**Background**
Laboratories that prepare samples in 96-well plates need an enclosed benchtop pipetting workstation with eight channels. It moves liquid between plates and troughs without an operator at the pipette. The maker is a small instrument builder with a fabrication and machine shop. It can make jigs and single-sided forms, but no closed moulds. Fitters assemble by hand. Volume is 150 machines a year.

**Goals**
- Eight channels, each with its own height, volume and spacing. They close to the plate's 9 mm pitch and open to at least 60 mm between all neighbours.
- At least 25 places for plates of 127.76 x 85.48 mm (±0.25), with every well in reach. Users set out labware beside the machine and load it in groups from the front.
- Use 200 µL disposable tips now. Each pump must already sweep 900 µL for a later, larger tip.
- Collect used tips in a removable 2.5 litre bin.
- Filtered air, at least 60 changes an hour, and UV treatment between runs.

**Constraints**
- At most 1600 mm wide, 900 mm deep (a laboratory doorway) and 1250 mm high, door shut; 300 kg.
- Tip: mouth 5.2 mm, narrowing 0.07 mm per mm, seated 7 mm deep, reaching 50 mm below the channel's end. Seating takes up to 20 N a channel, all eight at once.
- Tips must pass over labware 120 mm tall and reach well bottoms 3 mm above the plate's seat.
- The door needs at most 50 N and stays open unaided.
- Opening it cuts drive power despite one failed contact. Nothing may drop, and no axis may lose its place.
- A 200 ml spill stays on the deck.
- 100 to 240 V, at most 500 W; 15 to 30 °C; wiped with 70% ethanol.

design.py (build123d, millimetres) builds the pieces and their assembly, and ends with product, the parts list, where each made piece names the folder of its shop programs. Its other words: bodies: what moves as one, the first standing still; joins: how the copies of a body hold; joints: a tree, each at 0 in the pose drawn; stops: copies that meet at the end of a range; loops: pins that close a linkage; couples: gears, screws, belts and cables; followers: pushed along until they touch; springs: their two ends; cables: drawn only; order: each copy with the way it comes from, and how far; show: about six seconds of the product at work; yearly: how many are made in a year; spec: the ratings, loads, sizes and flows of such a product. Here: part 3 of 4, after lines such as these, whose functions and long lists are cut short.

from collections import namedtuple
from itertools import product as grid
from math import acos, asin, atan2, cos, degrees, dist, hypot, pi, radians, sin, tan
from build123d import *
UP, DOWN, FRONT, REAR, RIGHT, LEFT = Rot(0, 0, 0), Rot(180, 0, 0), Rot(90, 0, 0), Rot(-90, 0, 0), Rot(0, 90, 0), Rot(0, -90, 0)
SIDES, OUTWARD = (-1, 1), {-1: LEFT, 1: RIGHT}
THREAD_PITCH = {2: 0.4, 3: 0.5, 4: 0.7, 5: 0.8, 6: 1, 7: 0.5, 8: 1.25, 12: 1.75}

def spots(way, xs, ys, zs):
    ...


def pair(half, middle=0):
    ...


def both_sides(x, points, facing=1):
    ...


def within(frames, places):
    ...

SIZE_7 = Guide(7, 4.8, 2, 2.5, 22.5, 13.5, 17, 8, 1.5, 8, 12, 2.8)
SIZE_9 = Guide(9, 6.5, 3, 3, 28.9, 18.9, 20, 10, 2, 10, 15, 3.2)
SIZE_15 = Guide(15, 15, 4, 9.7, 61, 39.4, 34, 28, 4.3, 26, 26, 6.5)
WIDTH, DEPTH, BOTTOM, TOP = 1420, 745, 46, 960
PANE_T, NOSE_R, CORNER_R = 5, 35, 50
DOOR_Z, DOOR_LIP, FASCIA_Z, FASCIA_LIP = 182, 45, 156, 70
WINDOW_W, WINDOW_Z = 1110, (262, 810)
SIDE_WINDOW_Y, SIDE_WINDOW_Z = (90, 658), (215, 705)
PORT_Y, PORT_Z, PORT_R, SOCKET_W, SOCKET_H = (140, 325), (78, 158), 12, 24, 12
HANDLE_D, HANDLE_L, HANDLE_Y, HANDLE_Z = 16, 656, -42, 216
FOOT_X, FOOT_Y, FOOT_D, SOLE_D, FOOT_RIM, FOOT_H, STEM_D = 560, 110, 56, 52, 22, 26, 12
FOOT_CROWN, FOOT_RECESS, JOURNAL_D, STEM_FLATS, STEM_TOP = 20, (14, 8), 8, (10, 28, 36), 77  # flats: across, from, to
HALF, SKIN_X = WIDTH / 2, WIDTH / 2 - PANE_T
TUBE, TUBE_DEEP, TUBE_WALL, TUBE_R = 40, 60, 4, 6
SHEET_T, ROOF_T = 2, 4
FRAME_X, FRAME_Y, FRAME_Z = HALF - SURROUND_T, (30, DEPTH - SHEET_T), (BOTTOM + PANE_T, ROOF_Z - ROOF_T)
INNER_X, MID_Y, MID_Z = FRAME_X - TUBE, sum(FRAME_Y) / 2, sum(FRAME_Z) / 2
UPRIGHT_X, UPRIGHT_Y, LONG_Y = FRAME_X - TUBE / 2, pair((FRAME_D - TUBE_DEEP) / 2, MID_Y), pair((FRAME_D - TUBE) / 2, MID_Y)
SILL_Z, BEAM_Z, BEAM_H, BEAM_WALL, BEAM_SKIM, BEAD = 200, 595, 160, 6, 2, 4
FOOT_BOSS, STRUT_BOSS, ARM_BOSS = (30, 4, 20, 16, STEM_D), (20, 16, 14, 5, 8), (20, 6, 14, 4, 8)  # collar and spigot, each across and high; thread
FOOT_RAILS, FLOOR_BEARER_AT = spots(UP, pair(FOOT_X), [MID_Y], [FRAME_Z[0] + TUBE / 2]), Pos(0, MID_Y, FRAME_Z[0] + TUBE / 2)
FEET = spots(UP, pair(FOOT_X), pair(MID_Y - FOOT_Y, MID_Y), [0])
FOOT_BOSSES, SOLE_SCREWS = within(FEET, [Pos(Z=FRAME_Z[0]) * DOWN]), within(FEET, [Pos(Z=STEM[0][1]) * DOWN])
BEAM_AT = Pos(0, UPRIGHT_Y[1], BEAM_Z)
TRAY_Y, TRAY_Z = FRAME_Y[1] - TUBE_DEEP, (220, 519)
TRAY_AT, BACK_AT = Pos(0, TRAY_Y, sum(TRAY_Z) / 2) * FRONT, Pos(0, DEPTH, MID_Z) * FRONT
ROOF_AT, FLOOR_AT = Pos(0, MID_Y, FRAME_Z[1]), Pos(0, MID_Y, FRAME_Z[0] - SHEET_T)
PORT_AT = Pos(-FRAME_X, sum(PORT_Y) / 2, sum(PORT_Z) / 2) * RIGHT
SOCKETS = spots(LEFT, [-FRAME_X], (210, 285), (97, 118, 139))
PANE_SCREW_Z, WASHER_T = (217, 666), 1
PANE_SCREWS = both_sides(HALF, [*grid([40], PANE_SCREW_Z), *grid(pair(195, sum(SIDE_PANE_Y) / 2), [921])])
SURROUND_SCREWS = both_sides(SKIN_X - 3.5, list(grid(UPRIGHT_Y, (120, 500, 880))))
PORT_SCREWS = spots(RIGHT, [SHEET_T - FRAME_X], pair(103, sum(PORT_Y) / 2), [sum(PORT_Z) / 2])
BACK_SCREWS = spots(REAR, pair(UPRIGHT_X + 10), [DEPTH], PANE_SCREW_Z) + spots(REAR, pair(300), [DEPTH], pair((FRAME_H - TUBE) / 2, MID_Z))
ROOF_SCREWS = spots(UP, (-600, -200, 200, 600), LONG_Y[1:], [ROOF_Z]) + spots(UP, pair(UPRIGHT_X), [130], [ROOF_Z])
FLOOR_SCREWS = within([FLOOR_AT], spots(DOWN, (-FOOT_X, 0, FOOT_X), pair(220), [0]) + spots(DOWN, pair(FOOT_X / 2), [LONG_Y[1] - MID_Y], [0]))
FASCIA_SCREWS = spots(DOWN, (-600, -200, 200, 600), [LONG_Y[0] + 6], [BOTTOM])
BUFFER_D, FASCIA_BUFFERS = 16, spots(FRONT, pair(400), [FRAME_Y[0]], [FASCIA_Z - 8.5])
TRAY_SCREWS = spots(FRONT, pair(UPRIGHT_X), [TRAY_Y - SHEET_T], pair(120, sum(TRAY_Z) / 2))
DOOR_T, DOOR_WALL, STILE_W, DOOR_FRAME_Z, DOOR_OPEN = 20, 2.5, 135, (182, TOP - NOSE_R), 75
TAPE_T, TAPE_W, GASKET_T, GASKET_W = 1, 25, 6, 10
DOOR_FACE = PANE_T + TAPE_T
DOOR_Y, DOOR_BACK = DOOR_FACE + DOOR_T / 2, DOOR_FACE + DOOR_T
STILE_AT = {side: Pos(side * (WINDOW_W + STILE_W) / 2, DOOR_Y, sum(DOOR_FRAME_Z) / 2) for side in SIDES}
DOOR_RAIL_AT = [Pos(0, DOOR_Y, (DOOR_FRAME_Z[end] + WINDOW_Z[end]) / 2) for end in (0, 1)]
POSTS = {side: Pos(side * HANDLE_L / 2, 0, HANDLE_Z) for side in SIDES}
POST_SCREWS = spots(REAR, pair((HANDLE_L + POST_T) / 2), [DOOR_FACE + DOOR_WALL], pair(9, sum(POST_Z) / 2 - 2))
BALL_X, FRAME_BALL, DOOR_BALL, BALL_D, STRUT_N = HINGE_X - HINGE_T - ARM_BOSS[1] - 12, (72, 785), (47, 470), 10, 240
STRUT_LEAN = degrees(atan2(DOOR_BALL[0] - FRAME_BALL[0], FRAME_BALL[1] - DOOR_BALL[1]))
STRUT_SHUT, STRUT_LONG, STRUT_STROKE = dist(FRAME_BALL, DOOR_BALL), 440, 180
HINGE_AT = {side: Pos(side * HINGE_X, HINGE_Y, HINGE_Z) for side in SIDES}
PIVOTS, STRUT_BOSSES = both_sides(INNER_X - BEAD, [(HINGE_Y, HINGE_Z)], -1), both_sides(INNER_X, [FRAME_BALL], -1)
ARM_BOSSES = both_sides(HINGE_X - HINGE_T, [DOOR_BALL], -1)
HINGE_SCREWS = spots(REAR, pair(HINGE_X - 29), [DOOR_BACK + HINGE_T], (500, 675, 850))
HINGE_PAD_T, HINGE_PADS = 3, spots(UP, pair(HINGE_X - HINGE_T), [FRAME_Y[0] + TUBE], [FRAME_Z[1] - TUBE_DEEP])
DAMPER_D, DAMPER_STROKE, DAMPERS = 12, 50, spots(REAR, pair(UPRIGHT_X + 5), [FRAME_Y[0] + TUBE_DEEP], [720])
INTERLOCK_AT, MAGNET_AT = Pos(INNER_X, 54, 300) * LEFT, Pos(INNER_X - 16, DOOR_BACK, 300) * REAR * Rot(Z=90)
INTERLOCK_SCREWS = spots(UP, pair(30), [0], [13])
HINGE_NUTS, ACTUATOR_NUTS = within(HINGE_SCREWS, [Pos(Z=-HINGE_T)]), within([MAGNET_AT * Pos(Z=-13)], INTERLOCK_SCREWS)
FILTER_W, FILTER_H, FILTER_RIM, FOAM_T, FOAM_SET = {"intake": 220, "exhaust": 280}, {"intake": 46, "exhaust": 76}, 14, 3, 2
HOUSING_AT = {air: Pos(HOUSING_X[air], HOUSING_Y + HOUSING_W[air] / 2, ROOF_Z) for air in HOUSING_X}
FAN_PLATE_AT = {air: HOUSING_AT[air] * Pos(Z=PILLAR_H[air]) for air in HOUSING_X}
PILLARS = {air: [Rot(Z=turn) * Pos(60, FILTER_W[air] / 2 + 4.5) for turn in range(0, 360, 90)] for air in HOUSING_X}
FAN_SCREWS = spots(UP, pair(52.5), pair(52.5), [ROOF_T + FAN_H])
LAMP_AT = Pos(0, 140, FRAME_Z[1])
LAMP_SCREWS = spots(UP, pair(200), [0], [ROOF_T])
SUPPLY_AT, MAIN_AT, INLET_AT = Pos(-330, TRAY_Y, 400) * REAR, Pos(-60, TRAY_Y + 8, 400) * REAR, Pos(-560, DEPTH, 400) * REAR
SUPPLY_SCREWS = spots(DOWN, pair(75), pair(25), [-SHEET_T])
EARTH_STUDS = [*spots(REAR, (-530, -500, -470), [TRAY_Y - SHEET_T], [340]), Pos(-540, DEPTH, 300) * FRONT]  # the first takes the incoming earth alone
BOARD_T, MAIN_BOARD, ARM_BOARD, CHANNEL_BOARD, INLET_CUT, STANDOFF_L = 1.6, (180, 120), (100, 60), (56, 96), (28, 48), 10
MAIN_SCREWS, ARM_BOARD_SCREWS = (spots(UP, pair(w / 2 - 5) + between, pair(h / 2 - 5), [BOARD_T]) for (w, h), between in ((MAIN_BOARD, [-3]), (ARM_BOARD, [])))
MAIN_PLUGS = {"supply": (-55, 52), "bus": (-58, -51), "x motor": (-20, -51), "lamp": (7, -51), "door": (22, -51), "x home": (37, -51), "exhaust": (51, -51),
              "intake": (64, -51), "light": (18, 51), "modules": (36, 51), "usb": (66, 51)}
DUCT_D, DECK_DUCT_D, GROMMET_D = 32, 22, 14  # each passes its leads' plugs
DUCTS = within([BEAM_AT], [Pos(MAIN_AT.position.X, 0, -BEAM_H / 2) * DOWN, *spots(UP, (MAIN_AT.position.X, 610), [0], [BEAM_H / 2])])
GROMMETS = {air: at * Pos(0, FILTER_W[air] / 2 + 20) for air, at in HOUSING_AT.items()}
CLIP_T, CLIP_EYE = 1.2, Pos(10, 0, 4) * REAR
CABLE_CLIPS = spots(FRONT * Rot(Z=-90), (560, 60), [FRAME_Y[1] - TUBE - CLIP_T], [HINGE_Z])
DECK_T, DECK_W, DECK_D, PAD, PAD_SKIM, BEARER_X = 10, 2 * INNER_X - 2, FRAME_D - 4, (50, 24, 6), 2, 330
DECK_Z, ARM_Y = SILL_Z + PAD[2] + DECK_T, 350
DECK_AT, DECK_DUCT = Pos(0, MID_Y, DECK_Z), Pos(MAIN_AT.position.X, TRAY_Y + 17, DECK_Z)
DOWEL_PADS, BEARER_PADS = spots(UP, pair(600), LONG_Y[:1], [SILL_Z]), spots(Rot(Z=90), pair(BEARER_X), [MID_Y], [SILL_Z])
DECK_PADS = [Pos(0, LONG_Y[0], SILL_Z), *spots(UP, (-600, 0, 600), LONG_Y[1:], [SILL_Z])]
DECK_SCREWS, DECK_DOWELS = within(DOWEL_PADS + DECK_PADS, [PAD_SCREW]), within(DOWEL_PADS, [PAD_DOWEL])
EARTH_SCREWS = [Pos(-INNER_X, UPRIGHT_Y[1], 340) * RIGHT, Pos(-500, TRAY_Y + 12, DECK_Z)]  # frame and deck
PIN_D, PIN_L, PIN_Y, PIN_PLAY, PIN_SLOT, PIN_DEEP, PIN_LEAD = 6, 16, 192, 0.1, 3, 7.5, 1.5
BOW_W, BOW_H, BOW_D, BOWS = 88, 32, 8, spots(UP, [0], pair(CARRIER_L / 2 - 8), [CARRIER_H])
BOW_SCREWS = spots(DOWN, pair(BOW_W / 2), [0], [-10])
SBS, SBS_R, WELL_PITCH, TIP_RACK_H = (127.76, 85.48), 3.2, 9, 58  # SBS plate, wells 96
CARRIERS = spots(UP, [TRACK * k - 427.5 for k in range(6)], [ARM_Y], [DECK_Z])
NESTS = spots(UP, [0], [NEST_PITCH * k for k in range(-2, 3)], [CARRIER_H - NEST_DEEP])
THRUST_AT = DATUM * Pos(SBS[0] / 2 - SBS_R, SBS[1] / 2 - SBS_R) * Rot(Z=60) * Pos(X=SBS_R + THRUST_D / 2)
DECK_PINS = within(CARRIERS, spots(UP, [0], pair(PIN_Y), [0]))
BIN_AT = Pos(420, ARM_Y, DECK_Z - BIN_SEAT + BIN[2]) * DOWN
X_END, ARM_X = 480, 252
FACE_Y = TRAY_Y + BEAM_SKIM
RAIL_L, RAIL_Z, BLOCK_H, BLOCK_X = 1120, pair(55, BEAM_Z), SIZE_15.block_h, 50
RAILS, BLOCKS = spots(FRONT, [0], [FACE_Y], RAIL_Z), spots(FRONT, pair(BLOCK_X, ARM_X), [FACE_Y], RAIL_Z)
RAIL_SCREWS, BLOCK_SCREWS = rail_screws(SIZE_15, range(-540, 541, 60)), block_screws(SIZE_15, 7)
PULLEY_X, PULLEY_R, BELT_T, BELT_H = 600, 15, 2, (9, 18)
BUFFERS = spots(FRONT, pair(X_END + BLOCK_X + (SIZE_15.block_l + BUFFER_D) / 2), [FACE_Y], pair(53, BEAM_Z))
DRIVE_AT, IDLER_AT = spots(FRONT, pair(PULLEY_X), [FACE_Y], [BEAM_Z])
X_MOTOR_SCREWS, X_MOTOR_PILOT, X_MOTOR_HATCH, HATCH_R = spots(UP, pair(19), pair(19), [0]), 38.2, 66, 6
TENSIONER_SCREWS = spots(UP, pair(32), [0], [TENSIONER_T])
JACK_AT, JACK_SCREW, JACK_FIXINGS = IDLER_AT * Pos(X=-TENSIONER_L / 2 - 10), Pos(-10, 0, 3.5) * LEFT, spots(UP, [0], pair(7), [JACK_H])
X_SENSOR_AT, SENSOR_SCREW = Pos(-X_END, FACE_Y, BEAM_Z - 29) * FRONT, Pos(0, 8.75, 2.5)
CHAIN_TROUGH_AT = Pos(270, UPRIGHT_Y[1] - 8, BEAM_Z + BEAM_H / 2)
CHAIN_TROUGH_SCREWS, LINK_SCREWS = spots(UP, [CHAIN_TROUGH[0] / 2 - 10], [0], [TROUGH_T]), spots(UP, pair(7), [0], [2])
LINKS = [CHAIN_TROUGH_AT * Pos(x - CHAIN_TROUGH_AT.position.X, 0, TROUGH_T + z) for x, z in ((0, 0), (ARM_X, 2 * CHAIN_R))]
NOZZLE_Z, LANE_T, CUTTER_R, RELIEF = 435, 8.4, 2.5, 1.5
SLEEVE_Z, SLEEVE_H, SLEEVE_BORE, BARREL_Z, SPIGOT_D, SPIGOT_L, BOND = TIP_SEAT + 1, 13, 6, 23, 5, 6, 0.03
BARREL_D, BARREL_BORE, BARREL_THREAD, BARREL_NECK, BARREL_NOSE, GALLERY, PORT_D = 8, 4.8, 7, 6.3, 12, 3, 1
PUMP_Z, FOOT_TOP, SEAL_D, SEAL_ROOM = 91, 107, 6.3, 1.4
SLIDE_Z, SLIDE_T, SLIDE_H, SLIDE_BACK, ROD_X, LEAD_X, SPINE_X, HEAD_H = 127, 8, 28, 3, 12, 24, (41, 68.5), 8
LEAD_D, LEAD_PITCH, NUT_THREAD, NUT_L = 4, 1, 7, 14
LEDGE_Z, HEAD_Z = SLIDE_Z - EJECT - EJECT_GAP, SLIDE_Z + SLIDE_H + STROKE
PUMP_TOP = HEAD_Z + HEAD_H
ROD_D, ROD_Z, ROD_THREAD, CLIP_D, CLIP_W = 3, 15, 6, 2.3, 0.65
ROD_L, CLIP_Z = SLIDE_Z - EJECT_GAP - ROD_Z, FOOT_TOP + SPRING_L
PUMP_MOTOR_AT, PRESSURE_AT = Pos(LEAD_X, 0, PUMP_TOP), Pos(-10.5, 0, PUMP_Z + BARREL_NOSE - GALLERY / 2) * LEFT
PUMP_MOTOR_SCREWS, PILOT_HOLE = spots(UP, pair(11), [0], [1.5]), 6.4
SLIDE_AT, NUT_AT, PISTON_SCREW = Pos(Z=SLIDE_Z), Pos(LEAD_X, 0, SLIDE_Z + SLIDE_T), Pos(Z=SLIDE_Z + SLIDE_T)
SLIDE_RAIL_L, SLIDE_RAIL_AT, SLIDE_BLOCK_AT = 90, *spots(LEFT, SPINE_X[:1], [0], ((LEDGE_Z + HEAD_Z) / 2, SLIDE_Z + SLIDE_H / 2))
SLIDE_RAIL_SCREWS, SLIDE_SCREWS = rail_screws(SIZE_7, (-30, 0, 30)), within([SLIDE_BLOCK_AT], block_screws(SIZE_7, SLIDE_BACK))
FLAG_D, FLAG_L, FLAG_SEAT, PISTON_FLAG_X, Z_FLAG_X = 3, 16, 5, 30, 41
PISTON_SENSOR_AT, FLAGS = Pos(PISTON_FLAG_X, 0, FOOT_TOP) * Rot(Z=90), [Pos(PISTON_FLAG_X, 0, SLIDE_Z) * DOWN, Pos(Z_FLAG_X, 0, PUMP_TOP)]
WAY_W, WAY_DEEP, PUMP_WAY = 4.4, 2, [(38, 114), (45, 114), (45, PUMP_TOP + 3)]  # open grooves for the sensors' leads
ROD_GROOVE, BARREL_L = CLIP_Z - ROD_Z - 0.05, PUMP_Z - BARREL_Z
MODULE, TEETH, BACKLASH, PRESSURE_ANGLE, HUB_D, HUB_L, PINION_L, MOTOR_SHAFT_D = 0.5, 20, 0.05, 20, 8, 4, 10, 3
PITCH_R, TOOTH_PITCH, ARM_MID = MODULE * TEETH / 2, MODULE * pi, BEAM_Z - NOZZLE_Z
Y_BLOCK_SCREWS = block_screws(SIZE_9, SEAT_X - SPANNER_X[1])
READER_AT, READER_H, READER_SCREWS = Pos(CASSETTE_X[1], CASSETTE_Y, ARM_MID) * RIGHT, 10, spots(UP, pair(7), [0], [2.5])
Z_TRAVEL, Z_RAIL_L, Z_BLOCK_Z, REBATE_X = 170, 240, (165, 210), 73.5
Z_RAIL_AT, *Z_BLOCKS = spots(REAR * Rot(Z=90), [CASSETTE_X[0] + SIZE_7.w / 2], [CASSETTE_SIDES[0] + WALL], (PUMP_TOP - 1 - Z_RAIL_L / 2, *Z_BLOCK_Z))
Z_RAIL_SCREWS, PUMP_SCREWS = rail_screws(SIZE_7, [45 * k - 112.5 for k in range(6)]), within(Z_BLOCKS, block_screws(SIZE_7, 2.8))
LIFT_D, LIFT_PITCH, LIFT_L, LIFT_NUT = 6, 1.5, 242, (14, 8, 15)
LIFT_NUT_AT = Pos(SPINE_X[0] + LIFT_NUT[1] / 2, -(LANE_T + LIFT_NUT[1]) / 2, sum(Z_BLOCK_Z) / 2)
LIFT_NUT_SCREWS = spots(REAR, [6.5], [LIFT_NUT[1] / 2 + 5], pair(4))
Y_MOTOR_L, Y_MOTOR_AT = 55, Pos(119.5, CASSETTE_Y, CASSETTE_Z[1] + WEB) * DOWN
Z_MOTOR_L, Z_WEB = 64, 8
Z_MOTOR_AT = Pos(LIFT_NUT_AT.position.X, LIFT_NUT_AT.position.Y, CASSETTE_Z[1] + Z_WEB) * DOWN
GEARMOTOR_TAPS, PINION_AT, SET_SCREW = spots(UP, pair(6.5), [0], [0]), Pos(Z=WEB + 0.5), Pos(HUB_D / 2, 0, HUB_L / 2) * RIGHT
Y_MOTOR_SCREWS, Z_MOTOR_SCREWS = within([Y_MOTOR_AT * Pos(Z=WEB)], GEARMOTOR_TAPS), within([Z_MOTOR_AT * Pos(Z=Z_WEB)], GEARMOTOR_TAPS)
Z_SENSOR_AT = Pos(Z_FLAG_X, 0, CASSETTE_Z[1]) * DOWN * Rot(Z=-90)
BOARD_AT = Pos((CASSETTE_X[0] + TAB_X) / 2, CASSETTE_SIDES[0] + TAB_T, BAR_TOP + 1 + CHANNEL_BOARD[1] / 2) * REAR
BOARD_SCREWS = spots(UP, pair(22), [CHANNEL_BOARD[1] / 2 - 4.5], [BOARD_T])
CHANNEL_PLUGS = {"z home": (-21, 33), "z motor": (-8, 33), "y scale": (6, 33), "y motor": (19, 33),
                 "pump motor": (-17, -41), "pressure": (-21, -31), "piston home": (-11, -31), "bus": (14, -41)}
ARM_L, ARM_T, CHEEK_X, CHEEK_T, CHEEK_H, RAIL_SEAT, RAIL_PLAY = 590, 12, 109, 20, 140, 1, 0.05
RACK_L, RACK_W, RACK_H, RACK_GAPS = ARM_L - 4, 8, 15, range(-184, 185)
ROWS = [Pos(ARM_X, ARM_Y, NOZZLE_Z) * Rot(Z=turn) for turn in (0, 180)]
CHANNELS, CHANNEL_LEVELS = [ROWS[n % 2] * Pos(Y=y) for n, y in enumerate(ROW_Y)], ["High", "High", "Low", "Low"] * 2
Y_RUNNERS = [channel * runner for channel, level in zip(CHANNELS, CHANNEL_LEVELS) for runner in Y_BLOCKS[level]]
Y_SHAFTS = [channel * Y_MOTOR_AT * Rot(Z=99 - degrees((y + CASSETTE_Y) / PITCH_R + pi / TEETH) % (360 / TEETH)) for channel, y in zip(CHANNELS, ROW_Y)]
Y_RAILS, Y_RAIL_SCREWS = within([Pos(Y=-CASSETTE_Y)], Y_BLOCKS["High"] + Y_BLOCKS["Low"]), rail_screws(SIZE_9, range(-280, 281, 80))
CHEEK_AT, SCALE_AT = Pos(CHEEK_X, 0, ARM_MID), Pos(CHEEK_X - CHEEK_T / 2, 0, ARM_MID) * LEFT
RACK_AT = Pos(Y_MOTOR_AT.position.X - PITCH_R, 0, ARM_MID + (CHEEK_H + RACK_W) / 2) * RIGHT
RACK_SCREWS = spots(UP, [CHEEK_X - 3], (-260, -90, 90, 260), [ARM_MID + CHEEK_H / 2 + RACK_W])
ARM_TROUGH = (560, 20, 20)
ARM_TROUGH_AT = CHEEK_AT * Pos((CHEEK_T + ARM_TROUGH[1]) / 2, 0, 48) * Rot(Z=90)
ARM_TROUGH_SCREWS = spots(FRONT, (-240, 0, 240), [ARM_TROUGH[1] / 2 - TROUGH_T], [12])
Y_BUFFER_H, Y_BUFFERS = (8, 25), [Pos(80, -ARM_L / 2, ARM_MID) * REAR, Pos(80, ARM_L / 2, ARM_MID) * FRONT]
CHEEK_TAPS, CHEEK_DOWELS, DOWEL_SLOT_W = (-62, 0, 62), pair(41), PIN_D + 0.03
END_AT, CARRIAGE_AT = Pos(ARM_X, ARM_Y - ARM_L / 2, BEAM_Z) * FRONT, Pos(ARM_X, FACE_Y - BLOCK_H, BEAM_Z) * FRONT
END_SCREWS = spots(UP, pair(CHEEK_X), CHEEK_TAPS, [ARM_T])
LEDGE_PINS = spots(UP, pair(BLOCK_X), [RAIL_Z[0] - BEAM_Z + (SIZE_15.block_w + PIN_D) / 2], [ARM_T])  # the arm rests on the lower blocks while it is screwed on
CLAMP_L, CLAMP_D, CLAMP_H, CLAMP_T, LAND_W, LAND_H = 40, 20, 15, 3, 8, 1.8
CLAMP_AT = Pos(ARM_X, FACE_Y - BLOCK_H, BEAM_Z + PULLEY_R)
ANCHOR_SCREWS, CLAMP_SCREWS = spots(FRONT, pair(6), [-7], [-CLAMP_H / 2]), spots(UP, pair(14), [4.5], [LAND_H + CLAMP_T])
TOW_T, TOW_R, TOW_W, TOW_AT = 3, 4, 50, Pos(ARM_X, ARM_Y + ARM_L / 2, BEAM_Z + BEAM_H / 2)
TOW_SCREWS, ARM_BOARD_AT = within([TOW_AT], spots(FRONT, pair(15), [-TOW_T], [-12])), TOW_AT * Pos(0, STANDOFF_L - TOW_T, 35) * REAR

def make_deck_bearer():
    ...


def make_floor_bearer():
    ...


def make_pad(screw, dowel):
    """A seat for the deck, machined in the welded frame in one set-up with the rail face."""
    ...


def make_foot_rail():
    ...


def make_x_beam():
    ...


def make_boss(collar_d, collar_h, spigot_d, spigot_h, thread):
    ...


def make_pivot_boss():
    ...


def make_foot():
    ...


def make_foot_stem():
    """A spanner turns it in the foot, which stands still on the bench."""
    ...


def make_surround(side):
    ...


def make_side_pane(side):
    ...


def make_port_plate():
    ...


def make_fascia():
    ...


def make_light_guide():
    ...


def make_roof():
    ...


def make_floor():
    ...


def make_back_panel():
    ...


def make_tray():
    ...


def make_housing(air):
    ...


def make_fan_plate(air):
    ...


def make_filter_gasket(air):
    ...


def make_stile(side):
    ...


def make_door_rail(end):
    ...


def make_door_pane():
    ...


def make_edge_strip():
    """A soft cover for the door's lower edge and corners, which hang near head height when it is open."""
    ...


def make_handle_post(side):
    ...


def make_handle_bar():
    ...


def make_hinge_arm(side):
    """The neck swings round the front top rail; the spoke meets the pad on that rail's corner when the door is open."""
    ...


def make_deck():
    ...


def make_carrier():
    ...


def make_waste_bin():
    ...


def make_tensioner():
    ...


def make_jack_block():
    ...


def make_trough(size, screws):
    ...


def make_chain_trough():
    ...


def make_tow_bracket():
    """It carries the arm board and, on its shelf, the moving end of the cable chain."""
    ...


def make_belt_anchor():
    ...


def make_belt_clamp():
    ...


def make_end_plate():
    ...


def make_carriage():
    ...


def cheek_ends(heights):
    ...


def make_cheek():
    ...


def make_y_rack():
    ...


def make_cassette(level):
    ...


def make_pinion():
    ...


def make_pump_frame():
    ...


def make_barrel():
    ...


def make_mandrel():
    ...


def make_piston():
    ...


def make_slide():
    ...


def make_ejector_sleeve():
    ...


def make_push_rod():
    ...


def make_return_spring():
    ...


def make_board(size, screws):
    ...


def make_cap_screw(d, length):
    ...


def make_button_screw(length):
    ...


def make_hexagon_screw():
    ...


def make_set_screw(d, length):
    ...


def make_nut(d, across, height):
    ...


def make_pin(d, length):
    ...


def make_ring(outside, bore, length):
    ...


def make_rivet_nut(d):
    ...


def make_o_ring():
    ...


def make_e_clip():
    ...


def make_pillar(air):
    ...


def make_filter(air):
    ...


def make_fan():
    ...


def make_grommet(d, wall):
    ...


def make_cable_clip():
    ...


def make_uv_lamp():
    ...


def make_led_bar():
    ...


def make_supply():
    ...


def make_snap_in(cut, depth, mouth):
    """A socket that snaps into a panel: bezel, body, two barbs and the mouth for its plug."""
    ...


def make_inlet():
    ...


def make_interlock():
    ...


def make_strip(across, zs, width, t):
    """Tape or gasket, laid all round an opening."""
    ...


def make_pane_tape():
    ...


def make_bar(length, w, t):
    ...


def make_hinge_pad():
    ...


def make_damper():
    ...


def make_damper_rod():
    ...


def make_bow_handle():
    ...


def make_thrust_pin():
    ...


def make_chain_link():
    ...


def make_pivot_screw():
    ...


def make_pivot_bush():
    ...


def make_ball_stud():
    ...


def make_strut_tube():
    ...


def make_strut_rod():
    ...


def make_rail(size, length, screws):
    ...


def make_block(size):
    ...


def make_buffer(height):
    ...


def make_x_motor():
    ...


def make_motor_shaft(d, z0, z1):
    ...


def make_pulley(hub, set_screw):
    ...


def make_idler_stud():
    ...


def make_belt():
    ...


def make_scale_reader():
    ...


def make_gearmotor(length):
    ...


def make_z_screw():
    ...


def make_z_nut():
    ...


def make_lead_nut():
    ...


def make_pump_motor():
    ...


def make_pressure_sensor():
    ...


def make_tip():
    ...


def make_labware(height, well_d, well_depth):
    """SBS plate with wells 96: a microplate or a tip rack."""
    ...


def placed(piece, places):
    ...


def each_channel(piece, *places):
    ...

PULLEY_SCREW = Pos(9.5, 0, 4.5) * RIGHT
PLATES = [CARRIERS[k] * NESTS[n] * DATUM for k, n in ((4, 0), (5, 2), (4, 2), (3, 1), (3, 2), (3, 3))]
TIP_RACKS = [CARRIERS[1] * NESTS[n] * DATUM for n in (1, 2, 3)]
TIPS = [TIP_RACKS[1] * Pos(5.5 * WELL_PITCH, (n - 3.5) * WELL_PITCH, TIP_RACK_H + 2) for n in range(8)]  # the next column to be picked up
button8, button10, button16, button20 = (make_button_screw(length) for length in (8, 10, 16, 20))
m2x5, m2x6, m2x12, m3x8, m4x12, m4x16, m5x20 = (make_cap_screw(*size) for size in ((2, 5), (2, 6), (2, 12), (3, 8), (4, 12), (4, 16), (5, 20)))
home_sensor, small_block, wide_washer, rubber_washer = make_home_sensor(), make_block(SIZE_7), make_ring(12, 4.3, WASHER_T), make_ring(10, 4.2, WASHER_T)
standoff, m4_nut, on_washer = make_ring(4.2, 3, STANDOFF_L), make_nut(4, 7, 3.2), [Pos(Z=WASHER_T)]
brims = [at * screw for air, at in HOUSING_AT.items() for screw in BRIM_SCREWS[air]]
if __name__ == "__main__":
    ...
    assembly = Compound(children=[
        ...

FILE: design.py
        *placed(make_deck_bearer(), spots(UP, pair(BEARER_X), [MID_Y], [SILL_Z - TUBE / 2])),  # Deck bearer
        *placed(make_pad(screw=True, dowel=True), DOWEL_PADS),  # Dowel pad
        *placed(make_pad(screw=True, dowel=False), DECK_PADS),  # Deck pad
        *placed(make_pad(screw=False, dowel=False), BEARER_PADS),  # Bearer pad
        FLOOR_BEARER_AT * make_floor_bearer(),  # Floor bearer-1
        *placed(make_foot_rail(), FOOT_RAILS),  # Foot rail
        BEAM_AT * make_x_beam(),  # X beam-1
        *placed(make_boss(*FOOT_BOSS), FOOT_BOSSES),  # Foot boss
        *placed(make_boss(*STRUT_BOSS), STRUT_BOSSES),  # Stud boss
        *placed(make_pivot_boss(), PIVOTS),  # Pivot boss
        *placed(make_foot(), FEET),  # Foot
        *placed(make_foot_stem(), FEET),  # Foot stem
        *placed(wide_washer, SOLE_SCREWS),  # Sole washer
        *placed(button8, within(SOLE_SCREWS, on_washer)),  # Sole screw
        *placed(make_nut(STEM_D, 18, 6), within(FOOT_BOSSES, [Pos(Z=FOOT_BOSS[1])])),  # Foot lock nut
        Pos(X=-FRAME_X) * make_surround(-1),  # Left surround-1
        Pos(X=FRAME_X) * make_surround(1),  # Right surround-1
        *placed(wide_washer, SURROUND_SCREWS),  # Surround washer
        *placed(button10, within(SURROUND_SCREWS, on_washer)),  # Surround screw
        *[Pos(side * SKIN_X, sum(SIDE_WINDOW_Y) / 2, sum(SIDE_WINDOW_Z) / 2) * Rot(Z=-90 * side) * make_pane_tape() for side in SIDES],  # Pane tape
        Pos(X=-SKIN_X) * make_side_pane(-1),  # Left pane-1
        Pos(X=SKIN_X) * make_side_pane(1),  # Right pane-1
        *placed(rubber_washer, within(PANE_SCREWS, [Pos(Z=-PANE_T - WASHER_T)])),  # Inner pane washer
        *placed(rubber_washer, PANE_SCREWS),  # Outer pane washer
        *placed(button20, within(PANE_SCREWS, on_washer)),  # Pane screw
        PORT_AT * make_port_plate(),  # Port plate-1
        *placed(m3x8, PORT_SCREWS),  # Port screw
        *placed(make_snap_in((SOCKET_H, SOCKET_W), 18, (pair(4), pair(7))), SOCKETS),  # Data socket
        Pos(Z=BOTTOM) * make_fascia(),  # Fascia-1
        *placed(wide_washer, FASCIA_SCREWS),  # Fascia washer
        *placed(button10, within(FASCIA_SCREWS, on_washer)),  # Fascia screw
        *placed(make_buffer(FRAME_Y[0] - PANE_T), FASCIA_BUFFERS),  # Fascia buffer
        Pos(Z=FASCIA_Z) * make_light_guide(),  # Light guide-1
        Pos(Z=FASCIA_Z) * make_led_bar(),  # LED bar-1
        ROOF_AT * make_roof(),  # Roof-1
        *placed(button8, ROOF_SCREWS),  # Roof screw
        FLOOR_AT * make_floor(),  # Floor-1
        *placed(button8, FLOOR_SCREWS),  # Floor screw
        BACK_AT * make_back_panel(),  # Back panel-1
        *placed(button8, BACK_SCREWS),  # Back screw
        HOUSING_AT["exhaust"] * make_housing("exhaust"),  # Exhaust housing-1
        HOUSING_AT["intake"] * make_housing("intake"),  # Intake housing-1
        *placed(make_ring(8, 4.2, 1), brims),  # Housing washer
        *placed(button8, within(brims, [Pos(Z=1)])),  # Housing screw
        HOUSING_AT["exhaust"] * Pos(Z=FOAM_SET) * make_filter("exhaust"),  # Exhaust filter-1
        HOUSING_AT["intake"] * Pos(Z=FOAM_SET) * make_filter("intake"),  # Intake filter-1
        *placed(make_filter_gasket("exhaust"), [HOUSING_AT["exhaust"] * Pos(Z=FOAM_T / 2), FAN_PLATE_AT["exhaust"] * Pos(Z=-FOAM_T / 2)]),  # Exhaust gasket
        *placed(make_filter_gasket("intake"), [HOUSING_AT["intake"] * Pos(Z=FOAM_T / 2), FAN_PLATE_AT["intake"] * Pos(Z=-FOAM_T / 2)]),  # Intake gasket
        *placed(make_pillar("exhaust"), within([HOUSING_AT["exhaust"]], PILLARS["exhaust"])),  # Exhaust pillar
        *placed(make_pillar("intake"), within([HOUSING_AT["intake"]], PILLARS["intake"])),  # Intake pillar
        FAN_PLATE_AT["exhaust"] * make_fan_plate("exhaust"),  # Exhaust plate-1
        FAN_PLATE_AT["intake"] * make_fan_plate("intake"),  # Intake plate-1
        *[at * pillar * Pos(Z=ROOF_T) * button8 for air, at in FAN_PLATE_AT.items() for pillar in PILLARS[air]],  # Pillar screw
        *placed(make_fan(), within(FAN_PLATE_AT.values(), [Pos(Z=ROOF_T)])),  # Fan
        *placed(make_cap_screw(4, 40), within(FAN_PLATE_AT.values(), FAN_SCREWS)),  # Fan screw
        *placed(make_grommet(GROMMET_D, ROOF_T), GROMMETS.values()),  # Grommet
        *placed(make_grommet(DUCT_D, BEAM_WALL), DUCTS),  # Beam grommet
        DECK_DUCT * make_grommet(DECK_DUCT_D, DECK_T),  # Deck grommet-1
        LAMP_AT * make_uv_lamp(),  # UV lamp-1
        *placed(button8, within([LAMP_AT], LAMP_SCREWS)),  # Lamp screw
        TRAY_AT * make_tray(),  # Electronics tray-1
        *placed(button8, TRAY_SCREWS),  # Tray screw
        Pos(0, TRAY_Y - 3, DECK_Z) * make_bar(DECK_W, GASKET_W, GASKET_T),  # Tray gasket-1
        SUPPLY_AT * make_supply(),  # Power supply-1
        *placed(make_button_screw(6), within([SUPPLY_AT], SUPPLY_SCREWS)),  # Supply screw
        MAIN_AT * make_board(MAIN_BOARD, MAIN_SCREWS),  # Main board-1
        *placed(standoff, within([MAIN_AT * Pos(Z=-STANDOFF_L - BOARD_T)], MAIN_SCREWS)),  # Standoff
        *placed(m3x8, within([MAIN_AT], MAIN_SCREWS)),  # Main board screw
        *placed(make_pin(4, 10), EARTH_STUDS),  # Earth stud
        *placed(m4_nut, within(EARTH_STUDS, [Pos(Z=SHEET_T)])),  # Earth nut
        *placed(button8, EARTH_SCREWS),  # Earth screw
        INLET_AT * make_inlet(),  # Mains inlet-1
        INTERLOCK_AT * make_interlock(),  # Interlock switch-1
        *placed(make_button_screw(20), within([INTERLOCK_AT], INTERLOCK_SCREWS)),  # Interlock screw
        Pos(0, FRAME_Y[0], sum(DOOR_FRAME_Z) / 2) * make_strip(2 * (INNER_X + TUBE_R + GASKET_W), DOOR_FRAME_Z, GASKET_W, GASKET_T),  # Door gasket-1
        *placed(make_pin(8, FRAME_Y[0] - DOOR_BACK), spots(FRONT, pair(UPRIGHT_X + 8), [FRAME_Y[0]], [HANDLE_Z])),  # Door stop
        *placed(make_pin(15, 3), spots(REAR, pair(UPRIGHT_X + 4), [DOOR_BACK], [HANDLE_Z - 16])),  # Door magnet
        Pos(Z=TOP) * make_door_pane(),  # Door pane-1
        Pos(Z=DOOR_Z) * make_edge_strip(),  # Edge strip-1
        Pos(0, DOOR_FACE, sum(DOOR_FRAME_Z) / 2) * make_strip(WINDOW_W + 2 * STILE_W, DOOR_FRAME_Z, TAPE_W, TAPE_T),  # Glazing tape-1
        STILE_AT[-1] * make_stile(-1),  # Left stile-1
        STILE_AT[1] * make_stile(1),  # Right stile-1
        DOOR_RAIL_AT[0] * make_door_rail(0),  # Lower door rail-1
        DOOR_RAIL_AT[1] * make_door_rail(1),  # Upper door rail-1
        POSTS[-1] * make_handle_post(-1),  # Left handle post-1
        POSTS[1] * make_handle_post(1),  # Right handle post-1
        Pos(0, HANDLE_Y, HANDLE_Z) * make_handle_bar(),  # Handle bar-1
        *placed(make_ring(8, 5.3, DOOR_FACE), within(POST_SCREWS, [Pos(Z=-DOOR_FACE - DOOR_WALL)])),  # Post spacer
        *placed(make_cap_screw(5, 16), POST_SCREWS),  # Post screw
        HINGE_AT[-1] * make_hinge_arm(-1),  # Left hinge arm-1
        HINGE_AT[1] * make_hinge_arm(1),  # Right hinge arm-1
        *placed(make_boss(*ARM_BOSS), ARM_BOSSES),  # Arm boss
        *placed(make_rivet_nut(5), HINGE_NUTS),  # Hinge rivet nut
        *placed(make_cap_screw(5, 16), HINGE_SCREWS),  # Hinge screw
        *placed(make_pivot_bush(), PIVOTS),  # Pivot bush
        *placed(make_pivot_screw(), PIVOTS),  # Pivot screw
        *placed(make_hinge_pad(), HINGE_PADS),  # Hinge pad
        *placed(make_damper(), DAMPERS),  # Damper
        *placed(make_damper_rod(), DAMPERS),  # Damper rod
        MAGNET_AT * make_interlock(),  # Interlock actuator-1
        *placed(make_rivet_nut(4), ACTUATOR_NUTS),  # Actuator rivet nut
        *placed(make_button_screw(25), within([MAGNET_AT], INTERLOCK_SCREWS)),  # Actuator screw
        *placed(make_ball_stud(), both_sides(BALL_X, [FRAME_BALL, DOOR_BALL], -1)),  # Ball stud
        *placed(make_strut_tube(), [Pos(x, *FRAME_BALL) * Rot(X=STRUT_LEAN) for x in pair(BALL_X)]),  # Gas spring tube
        *placed(make_strut_rod(), [Pos(x, *DOOR_BALL) * Rot(X=STRUT_LEAN) for x in pair(BALL_X)]),  # Gas spring rod
        DECK_AT * make_deck(),  # Deck-1
        *placed(button16, DECK_SCREWS),  # Deck screw
        *placed(make_pin(PIN_D, PIN_L), within(DECK_DOWELS, [Pos(Z=-PIN_L)])),  # Deck dowel
        *placed(make_pin(PIN_D, PIN_L), within(DECK_PINS, [Pos(Z=-DECK_T)])),  # Deck pin
        *placed(make_carrier(), CARRIERS),  # Carrier
        *placed(make_bow_handle(), within(CARRIERS, BOWS)),  # Carrier handle
        *placed(m4x16, within(CARRIERS, within(BOWS, BOW_SCREWS))),  # Carrier screw
        *placed(make_thrust_pin(), within(CARRIERS, within(NESTS, [THRUST_AT]))),  # Thrust pin
        BIN_AT * make_waste_bin(),  # Waste bin-1
        *placed(make_labware(14.35, 6.9, 11), PLATES),  # Microplate
        *placed(make_labware(TIP_RACK_H, 5.8, 54), TIP_RACKS),  # Tip rack
        *placed(make_tip(), TIPS),  # Tip
        *placed(make_rail(SIZE_15, RAIL_L, RAIL_SCREWS), RAILS),  # X rail
        *placed(m4x16, within(RAILS, RAIL_SCREWS)),  # Rail screw
        *placed(make_block(SIZE_15), BLOCKS),  # X block
        *placed(m4x12, within(BLOCKS, BLOCK_SCREWS)),  # Block screw
        *placed(make_buffer(20), BUFFERS),  # Buffer
        DRIVE_AT * make_x_motor(),  # X motor-1
        DRIVE_AT * make_motor_shaft(8, -24, 18),  # X motor shaft-1
        *placed(m4x12, within([DRIVE_AT], X_MOTOR_SCREWS)),  # X motor screw
        DRIVE_AT * make_pulley(1.5, PULLEY_SCREW),  # Drive pulley-1
        DRIVE_AT * PULLEY_SCREW * make_set_screw(3, 6),  # Pulley set screw-1
        IDLER_AT * make_tensioner(),  # Tensioner-1
        *placed(m4x12, within([IDLER_AT], TENSIONER_SCREWS)),  # Tensioner screw
        JACK_AT * make_jack_block(),  # Jack block-1
        *placed(m4x12, within([JACK_AT], JACK_FIXINGS)),  # Jack block screw
        JACK_AT * JACK_SCREW * make_cap_screw(3, 20),  # Jack screw-1
        IDLER_AT * make_idler_stud(),  # Idler stud-1
        IDLER_AT * make_pulley(7, None),  # Idler pulley-1
        Pos(0, FACE_Y, BEAM_Z) * FRONT * make_belt(),  # Belt-1
        X_SENSOR_AT * home_sensor,  # X home sensor-1
        X_SENSOR_AT * SENSOR_SCREW * m3x8,  # X sensor screw-1
        Pos(X=ARM_X + X_END) * X_SENSOR_AT * Pos(Z=4) * make_pin(3, 30),  # X flag pin-1
        CARRIAGE_AT * make_carriage(),  # Carriage-1
        *placed(make_pin(PIN_D, 20), within([CARRIAGE_AT * Pos(Z=-20)], LEDGE_PINS)),  # Ledge pin
        CLAMP_AT * make_belt_anchor(),  # Belt anchor-1
        *placed(m4x12, within([CLAMP_AT], ANCHOR_SCREWS)),  # Anchor screw
        CLAMP_AT * Pos(Z=LAND_H) * make_belt_clamp(),  # Belt clamp-1
        *placed(make_cap_screw(3, 12), within([CLAMP_AT], CLAMP_SCREWS)),  # Clamp screw
        *placed(make_cable_clip(), CABLE_CLIPS),  # Cable clip
        *placed(button8, CABLE_CLIPS),  # Clip screw
        CHAIN_TROUGH_AT * make_chain_trough(),  # Chain trough-1
        *placed(make_chain_link(), LINKS),  # Chain end
        *placed(button10, within(LINKS, LINK_SCREWS) + within([CHAIN_TROUGH_AT], CHAIN_TROUGH_SCREWS)),  # Chain screw
        *placed(m4_nut, within([LINKS[1] * Pos(Z=-TOW_T - 2)], within(LINK_SCREWS, [DOWN]))),  # Chain nut
        TOW_AT * make_tow_bracket(),  # Tow bracket-1
        *placed(button10, TOW_SCREWS),  # Tow screw
        *placed(standoff, within([ARM_BOARD_AT * Pos(Z=-STANDOFF_L - BOARD_T)], ARM_BOARD_SCREWS)),  # Arm standoff
        ARM_BOARD_AT * make_board(ARM_BOARD, ARM_BOARD_SCREWS),  # Arm board-1
        *placed(m3x8, within([ARM_BOARD_AT], ARM_BOARD_SCREWS)),  # Arm board screw
        END_AT * make_end_plate(),  # End plate-1
        *placed(m5x20, within([END_AT], END_SCREWS)),  # End screw
        *[CARRIAGE_AT * screw * Pos(Z=-ARM_T) * DOWN * m5x20 for screw in END_SCREWS],  # Carriage screw
        *placed(make_cheek(), within(ROWS, [CHEEK_AT])),  # Cheek
        *placed(make_pin(PIN_D, PIN_L), within(ROWS, [CHEEK_AT * end * Pos(Z=-PIN_L / 2) for end in cheek_ends(CHEEK_DOWELS)])),  # Cheek dowel
        *placed(make_rail(SIZE_9, RACK_L, Y_RAIL_SCREWS), within(ROWS, Y_RAILS)),  # Y rail
        *placed(m3x8, within(ROWS, within(Y_RAILS, Y_RAIL_SCREWS))),  # Y rail screw
        *placed(make_bar(10, RACK_L, 1.5), within(ROWS, [SCALE_AT])),  # Scale tape
        *placed(make_y_rack(), within(ROWS, [RACK_AT])),  # Y rack
        *placed(button16, within(ROWS, RACK_SCREWS)),  # Rack screw
        *placed(make_trough(ARM_TROUGH, ARM_TROUGH_SCREWS), within(ROWS, [ARM_TROUGH_AT])),  # Cable trough
        *placed(button8, within(ROWS, within([ARM_TROUGH_AT], ARM_TROUGH_SCREWS))),  # Trough screw
        *placed(make_buffer(Y_BUFFER_H[0]), within(ROWS, Y_BUFFERS[:1])),  # Short buffer
        *placed(make_buffer(Y_BUFFER_H[1]), within(ROWS, Y_BUFFERS[1:])),  # Long buffer
        *placed(make_cassette("High"), CHANNELS[:2] + CHANNELS[4:6]),  # High cassette
        *placed(make_cassette("Low"), CHANNELS[2:4] + CHANNELS[6:]),  # Low cassette
        *placed(make_block(SIZE_9), Y_RUNNERS),  # Y block
        *placed(make_hexagon_screw(), within(Y_RUNNERS, Y_BLOCK_SCREWS)),  # Y block screw
        *each_channel(make_scale_reader(), READER_AT),  # Scale sensor
        *each_channel(m2x6, *within([READER_AT], READER_SCREWS)),  # Scale sensor screw
        *each_channel(make_gearmotor(Y_MOTOR_L), Y_MOTOR_AT),  # Y motor
        *placed(make_motor_shaft(MOTOR_SHAFT_D, -8, 13), Y_SHAFTS),  # Y motor shaft
        *placed(make_pinion(), within(Y_SHAFTS, [PINION_AT])),  # Y pinion
        *placed(make_set_screw(2, 3), within(Y_SHAFTS, [PINION_AT * SET_SCREW])),  # Y set screw
        *each_channel(m2x6, *Y_MOTOR_SCREWS),  # Y motor screw
        *each_channel(make_gearmotor(Z_MOTOR_L), Z_MOTOR_AT),  # Z motor
        *each_channel(make_z_screw(), Z_MOTOR_AT),  # Z lead screw
        *each_channel(m2x12, *Z_MOTOR_SCREWS),  # Z motor screw
        *each_channel(make_z_nut(), LIFT_NUT_AT),  # Z nut
        *each_channel(make_cap_screw(3, 12), *within([LIFT_NUT_AT], LIFT_NUT_SCREWS)),  # Z nut screw
        *each_channel(make_rail(SIZE_7, Z_RAIL_L, Z_RAIL_SCREWS), Z_RAIL_AT),  # Z rail
        *each_channel(m2x6, *within([Z_RAIL_AT], Z_RAIL_SCREWS)),  # Z rail screw
        *each_channel(small_block, *Z_BLOCKS),  # Z block
        *each_channel(m2x5, *PUMP_SCREWS),  # Pump screw
        *each_channel(home_sensor, Z_SENSOR_AT),  # Z home sensor
        *each_channel(m3x8, Z_SENSOR_AT * SENSOR_SCREW),  # Z sensor screw
        *each_channel(make_board(CHANNEL_BOARD, BOARD_SCREWS), BOARD_AT),  # Channel board
        *each_channel(m3x8, *within([BOARD_AT], BOARD_SCREWS)),  # Board screw
        *each_channel(make_pump_frame(), Pos()),  # Pump frame
        *each_channel(make_pin(FLAG_D, FLAG_L), FLAGS[1] * Pos(Z=-FLAG_SEAT)),  # Z flag pin
        *each_channel(make_pump_motor(), PUMP_MOTOR_AT),  # Pump motor
        *each_channel(make_pin(LEAD_D, LEDGE_Z - PUMP_TOP - 10), PUMP_MOTOR_AT * Pos(Z=10)),  # Lead screw
        *each_channel(m2x6, *within([PUMP_MOTOR_AT], PUMP_MOTOR_SCREWS)),  # Pump motor screw
        *each_channel(make_lead_nut(), NUT_AT),  # Lead nut
        *each_channel(make_rail(SIZE_7, SLIDE_RAIL_L, SLIDE_RAIL_SCREWS), SLIDE_RAIL_AT),  # Slide rail
        *each_channel(m2x6, *within([SLIDE_RAIL_AT], SLIDE_RAIL_SCREWS)),  # Slide rail screw
        *each_channel(small_block, SLIDE_BLOCK_AT),  # Slide block
        *each_channel(make_slide(), SLIDE_AT),  # Slide
        *each_channel(m2x5, *SLIDE_SCREWS),  # Slide screw
        *each_channel(make_pin(FLAG_D, FLAG_L), FLAGS[0] * Pos(Z=-FLAG_SEAT)),  # Piston flag pin
        *each_channel(home_sensor, PISTON_SENSOR_AT),  # Piston home sensor
        *each_channel(m3x8, PISTON_SENSOR_AT * SENSOR_SCREW),  # Piston sensor screw
        *each_channel(make_piston(), SLIDE_AT),  # Piston
        *each_channel(m2x12, PISTON_SCREW),  # Piston screw
        *each_channel(make_o_ring(), Pos(Z=PUMP_Z + BARREL_NOSE + SEAL_ROOM / 2)),  # Piston seal
        *each_channel(make_barrel(), Pos(Z=BARREL_Z)),  # Barrel
        *each_channel(make_mandrel(), Pos()),  # Mandrel
        *each_channel(make_pressure_sensor(), PRESSURE_AT),  # Pressure sensor
        *each_channel(make_ejector_sleeve(), Pos(Z=SLEEVE_Z)),  # Ejector sleeve
        *each_channel(make_push_rod(), Pos(ROD_X, 0, ROD_Z)),  # Push rod
        *each_channel(make_return_spring(), Pos(ROD_X, 0, FOOT_TOP)),  # Return spring

        *each_channel(make_e_clip(), Pos(ROD_X, 0, CLIP_Z) * Rot(Z=90)),  # E-clip
    ])


# ---- The product
def made(material, finish, *names, **more):
    return {name: {"folder": name.lower().replace(" ", "_"), "material": material, "finish": finish, **more} for name in names}


def bought(what, *names, **more):
    return {name: {"bought": what, **more} for name in names}


def thread(male, d, start, end, pitch):
    return {"male": male, "d": d, "pitch": pitch or THREAD_PITCH[d], "from": start, "to": end}


def stud(d, z0, z1, pitch=None):
    return [thread(True, d, [0, 0, z0], [0, 0, z1], pitch)]


def nuts(places, d, start, end, pitch=None):
    return [thread(False, d, point(place, z=-start), point(place, z=-end), pitch) for place in places]


def point(place, x=0, y=0, z=0):
    return list((place * Pos(x, y, z)).position)


def heading(place, x=0, y=0, z=0):
    return list((place * Pos(x, y, z)).position - place.position)


def copies(name, count, lot=1):
    return [f"{name}-{count * (lot - 1) + k + 1}" for k in range(count)]


def numbered(n, *names):
    return [f"{name}-{n}" for name in names]


def put(names, way, travel, **more):
    return {"put": [names] if isinstance(names, str) else names, "from": way, "travel": travel, **more}


def group(name, first, *steps):
    return {"group": name, "steps": [{"put": [first]}, *steps]}


def joint(name, kind, on, moves, at, axis, span=None, **more):
    return {"name": name, "type": kind, "on": on, "moves": moves, "at": at, "axis": axis, **({"range": span} if span else {}), **more}


def stop(name, at, *between):
    return {"joint": name, "at": at, "between": between}


def cable(d, *legs):
    """A cable through the points of each leg: (body, point, point, ...)."""
    stations = [(body, Vector(at)) for body, *points in legs for at in points]
    ways = [(after[1] - before[1]).normalized() for before, after in zip(stations[:1] + stations, stations[1:] + stations[-1:])]
    return {"d": d, "finish": "black rubber", "through": [[body, list(at), list(way)] for (body, at), way in zip(stations, ways)]}


def along(place, *points):
    return [point(place, *at) for at in points]


def in_groove(place, y, way):
    return along(place, *[(x0 + (x1 - x0) * share, y - WAY_DEEP / 2, z0 + (z1 - z0) * share)
                          for (x0, z0), (x1, z1) in zip(way, way[1:]) for share in (0.04, 0.15, 0.5, 0.85)], (way[-1][0], y - WAY_DEEP / 2, way[-1][1]))


def main_plug(name):
    return along(MAIN_AT * Pos(*MAIN_PLUGS[name]), (0, 0, BOARD_T + 5), (0, 0, 26))


def clipped(n):
    return sorted(along(CABLE_CLIPS[n] * CLIP_EYE, *[(0, 0, z) for z in (-18, -6, 6, 18)]), reverse=True)


def channel_plug(channel, name):
    return point(channel * BOARD_AT, *CHANNEL_PLUGS[name], BOARD_T + 4)


ABOVE, BELOW, AHEAD, BEHIND, FROM_LEFT, FROM_RIGHT = [0, 0, 1], [0, 0, -1], [0, -1, 0], [0, 1, 0], [-1, 0, 0], [1, 0, 0]
WHITE, ALLOY, STAINLESS = "#f4f4f4 paint", "aluminium", "stainless steel"
PINION_MM, BELT_MM, LEAD_MM, LIFT_MM = radians(PITCH_R), radians(PULLEY_R + BELT_T / 2), LEAD_PITCH / 360, LIFT_PITCH / 360  # travel for a degree
UPRIGHTS = numbered(1, "Front left upright", "Front right upright", "Rear left upright", "Rear right upright")
GAS_SPRING = f"gas spring 18/8 with ball studs M8, {STRUT_LONG} long, stroke {STRUT_STROKE}, {STRUT_N} N"
CASSETTES = [f"{level} cassette-{CHANNEL_LEVELS[:n].count(level)}" for n, level in enumerate(CHANNEL_LEVELS, 1)]
DAMPER = f"hydraulic soft-close damper M12 x 1, stroke {DAMPER_STROKE}, 3 J, return spring 5 N"
Y_MOTOR = "DC gearmotor 16 mm 24 V 4 W with encoder and suppressor, 21:1, 400 rpm, 0.06 N m"
Z_MOTOR = "DC gearmotor 16 mm 24 V 10 W with encoder, suppressor, thrust bearing and lead screw Tr 6 x 1.5, 3.9:1, 2600 rpm, 0.025 N m"
PUMP_MOTOR = "DC gearmotor 16 mm 24 V 4 W with encoder, suppressor, preloaded thrust bearing and lead screw 4 x 1, 4.4:1, 1300 rpm, 0.02 N m"
X_MOTOR = "flat brushless servo gearmotor 63 x 42 with encoder and RS-485 drive, 24 V 60 W, 10:1, 220 rpm, 1.8 N m"
IDLER = "idler pulley HTD 5M, 20 teeth, ball bearing on stud M5"

pieces = {
    **made("mild steel S235", WHITE, "Front left upright", "Front right upright", "Rear left upright", "Rear right upright", "Left eaves rail",
           "Right eaves rail", "Front top rail", "Rear top rail", "Front base rail", "Rear base rail", "Deck rail", "Side rail", "Deck bearer",
           "Foot rail", "Floor bearer", "Dowel pad", "Deck pad", "Bearer pad", "X beam", "Stud boss", "Pivot boss"),
    **made("mild steel S235", WHITE, "Foot boss", threads=nuts([UP], STEM_D, -FOOT_BOSS[1], FOOT_BOSS[3])),
    **made("mild steel S235", "black paint", "Left hinge arm", "Right hinge arm", "Arm boss"),
    **made("ABS", "#f4f4f4 plastic", "Left surround", "Right surround", "Fascia", "Exhaust housing", "Intake housing"),
    **made("polycarbonate", "#303032 plastic", "Door pane"), **made("polycarbonate", "#48484a plastic", "Left pane", "Right pane"),  # dark smoked
    **made("polycarbonate", "#7cc4e0 plastic", "Light guide"),
    **made("aluminium 5052-H32", WHITE, "Roof", "Floor", "Back panel"),
    **made("aluminium 5052-H32", ALLOY, "Electronics tray", "Port plate", "Exhaust plate", "Intake plate", "Belt clamp", "Tow bracket"),
    **made("aluminium 6063-T6", ALLOY, "Chain trough", "Cable trough"), **made("PP", "white plastic", "Waste bin"),
    **made("foam", "black foam", "Exhaust gasket", "Intake gasket"),
    **made("aluminium 6063-T6", "black paint", "Left stile", "Right stile", "Lower door rail", "Upper door rail"),
    **made("aluminium 6061-T6", "#3a3a3c paint", "Left handle post", "Right handle post"),
    **made("aluminium 6061-T6", ALLOY, "Deck", "Carrier", "Tensioner", "Carriage", "End plate", "Cheek", "Belt anchor", "Jack block", "High cassette", "Low cassette"),
    **made("aluminium 6061-T6", ALLOY, "Pump frame", threads=nuts([Pos(Z=PUMP_Z) * DOWN], BARREL_THREAD, 0, BARREL_NOSE - GALLERY + 0.8)),
    **made("aluminium 6061-T6", ALLOY, "Slide"),
    **made("aluminium 6061-T6", ALLOY, "Ejector sleeve", threads=nuts([Pos(ROD_X, 0, SLEEVE_H)], ROD_D, 0, ROD_THREAD + 1)),
    **made("stainless steel 304", STAINLESS, "Handle bar", "Return spring"),
    **made("stainless steel 303", STAINLESS, "Foot", "Y rack", "Mandrel", "Piston"),
    **made("stainless steel 303", STAINLESS, "Foot stem", threads=stud(STEM_D, STEM_FLATS[2] + 2, STEM_TOP)),
    **made("stainless steel 17-4PH", STAINLESS, "Barrel", threads=stud(BARREL_THREAD, BARREL_L + RELIEF, BARREL_L + BARREL_NOSE - GALLERY)),
    **made("stainless steel 303", STAINLESS, "Push rod", threads=stud(ROD_D, 0, ROD_THREAD + 1)),
    **made("brass C360", "brass", "Y pinion", folder="pinion"),
    **made("FR4", "green plastic", "Main board", "Arm board", "Channel board"),
    **bought("ISO7380 M4x8", "Sole screw", "Roof screw", "Floor screw", "Back screw", "Housing screw", "Pillar screw",
             "Lamp screw", "Tray screw", "Earth screw", "Clip screw", "Trough screw"),
    **bought("ISO7380 M4x6", "Supply screw"), **bought("ISO7380 M4x10", "Fascia screw", "Surround screw", "Chain screw", "Tow screw"),
    **bought("ISO7380 M4x20", "Pane screw", finish="blackened steel"), **bought("ISO7380 M4x16", "Deck screw", "Rack screw"),
    **bought("ISO7380 M4x20", "Interlock screw"), **bought("ISO7380 M4x25", "Actuator screw"),
    **bought("ISO4762 M2x5", "Pump screw", "Slide screw"), **bought("ISO4762 M2x12", "Z motor screw", "Piston screw"),
    **bought("ISO4762 M2x6", "Y motor screw", "Pump motor screw", "Z rail screw", "Slide rail screw", "Scale sensor screw"),
    **bought("ISO4762 M3x8", "Port screw", "Main board screw", "Arm board screw", "X sensor screw", "Z sensor screw", "Piston sensor screw",
             "Board screw", "Y rail screw"),
    **bought("ISO4762 M3x12", "Clamp screw", "Z nut screw"), **bought("ISO4762 M3x20", "Jack screw"), **bought("ISO4017 M3x8", "Y block screw"),
    **bought("ISO4762 M4x12", "Block screw", "X motor screw", "Tensioner screw", "Anchor screw", "Jack block screw"),
    **bought("ISO4762 M4x16", "Rail screw", "Carrier screw"), **bought("ISO4762 M4x40", "Fan screw"),
    **bought("ISO4762 M5x16", "Hinge screw", "Post screw"),
    **bought("ISO4762 M5x20", "End screw", "Carriage screw"),
    **bought("ISO4026 M2x3", "Y set screw"), **bought("ISO4026 M3x6", "Pulley set screw"),
    **bought("ISO2338 6x16", "Deck dowel", "Cheek dowel"), **bought("ISO2338 6x20", "Ledge pin"),
    **bought("wide washer ISO 7093 4.3 x 12 x 1", "Surround washer", "Fascia washer", "Sole washer", material="stainless steel", finish=STAINLESS, grams=0.8),
    **bought("washer 4.2 x 10 x 1", "Inner pane washer", "Outer pane washer", material="rubber EPDM", finish="black rubber", grams=0.1),
    **bought("bow handle 88 x 32, bar 8, threads M4", "Carrier handle", material="aluminium", finish=ALLOY, grams=18, threads=nuts(BOW_SCREWS, 4, 10, 18)),
    **bought("sprung side-thrust pin 3 in a knurled press-in sleeve 6 x 7, 10 N at 1 mm", "Thrust pin", material="stainless steel", finish=STAINLESS, grams=1),
    **bought("half-length grooved pin ISO 8741 6 x 16", "Deck pin", material="stainless steel", finish=STAINLESS, grams=3.5),
    **bought("spring pin ISO 8752 3 x 16", "Z flag pin", "Piston flag pin", material="stainless steel", finish=STAINLESS, grams=0.6),
    **bought("spring pin ISO 8752 3 x 30", "X flag pin", material="stainless steel", finish=STAINLESS, grams=1),
    **bought("knurled blind rivet nut M5, flush head", "Hinge rivet nut", material="steel", finish="zinc steel", grams=1.5, threads=nuts([UP], 5, 0, 10)),
    **bought("knurled blind rivet nut M4, flush head", "Actuator rivet nut", material="steel", finish="zinc steel", grams=1, threads=nuts([UP], 4, 0, 9)),
    **bought("MAGNET 15x3", "Door magnet"),  # each pulls on a steel upright across 1 mm
    **bought("ISO4035 M12", "Foot lock nut"), **bought("STANDOFF M3x10", "Standoff", "Arm standoff"),
    **bought("STUD M4x10", "Earth stud"), **bought("ISO4032 M4", "Earth nut", "Chain nut"),
    **bought("ORING 4.5x1", "Piston seal", material="rubber FKM"), **bought("DIN6799 2.3", "E-clip"),
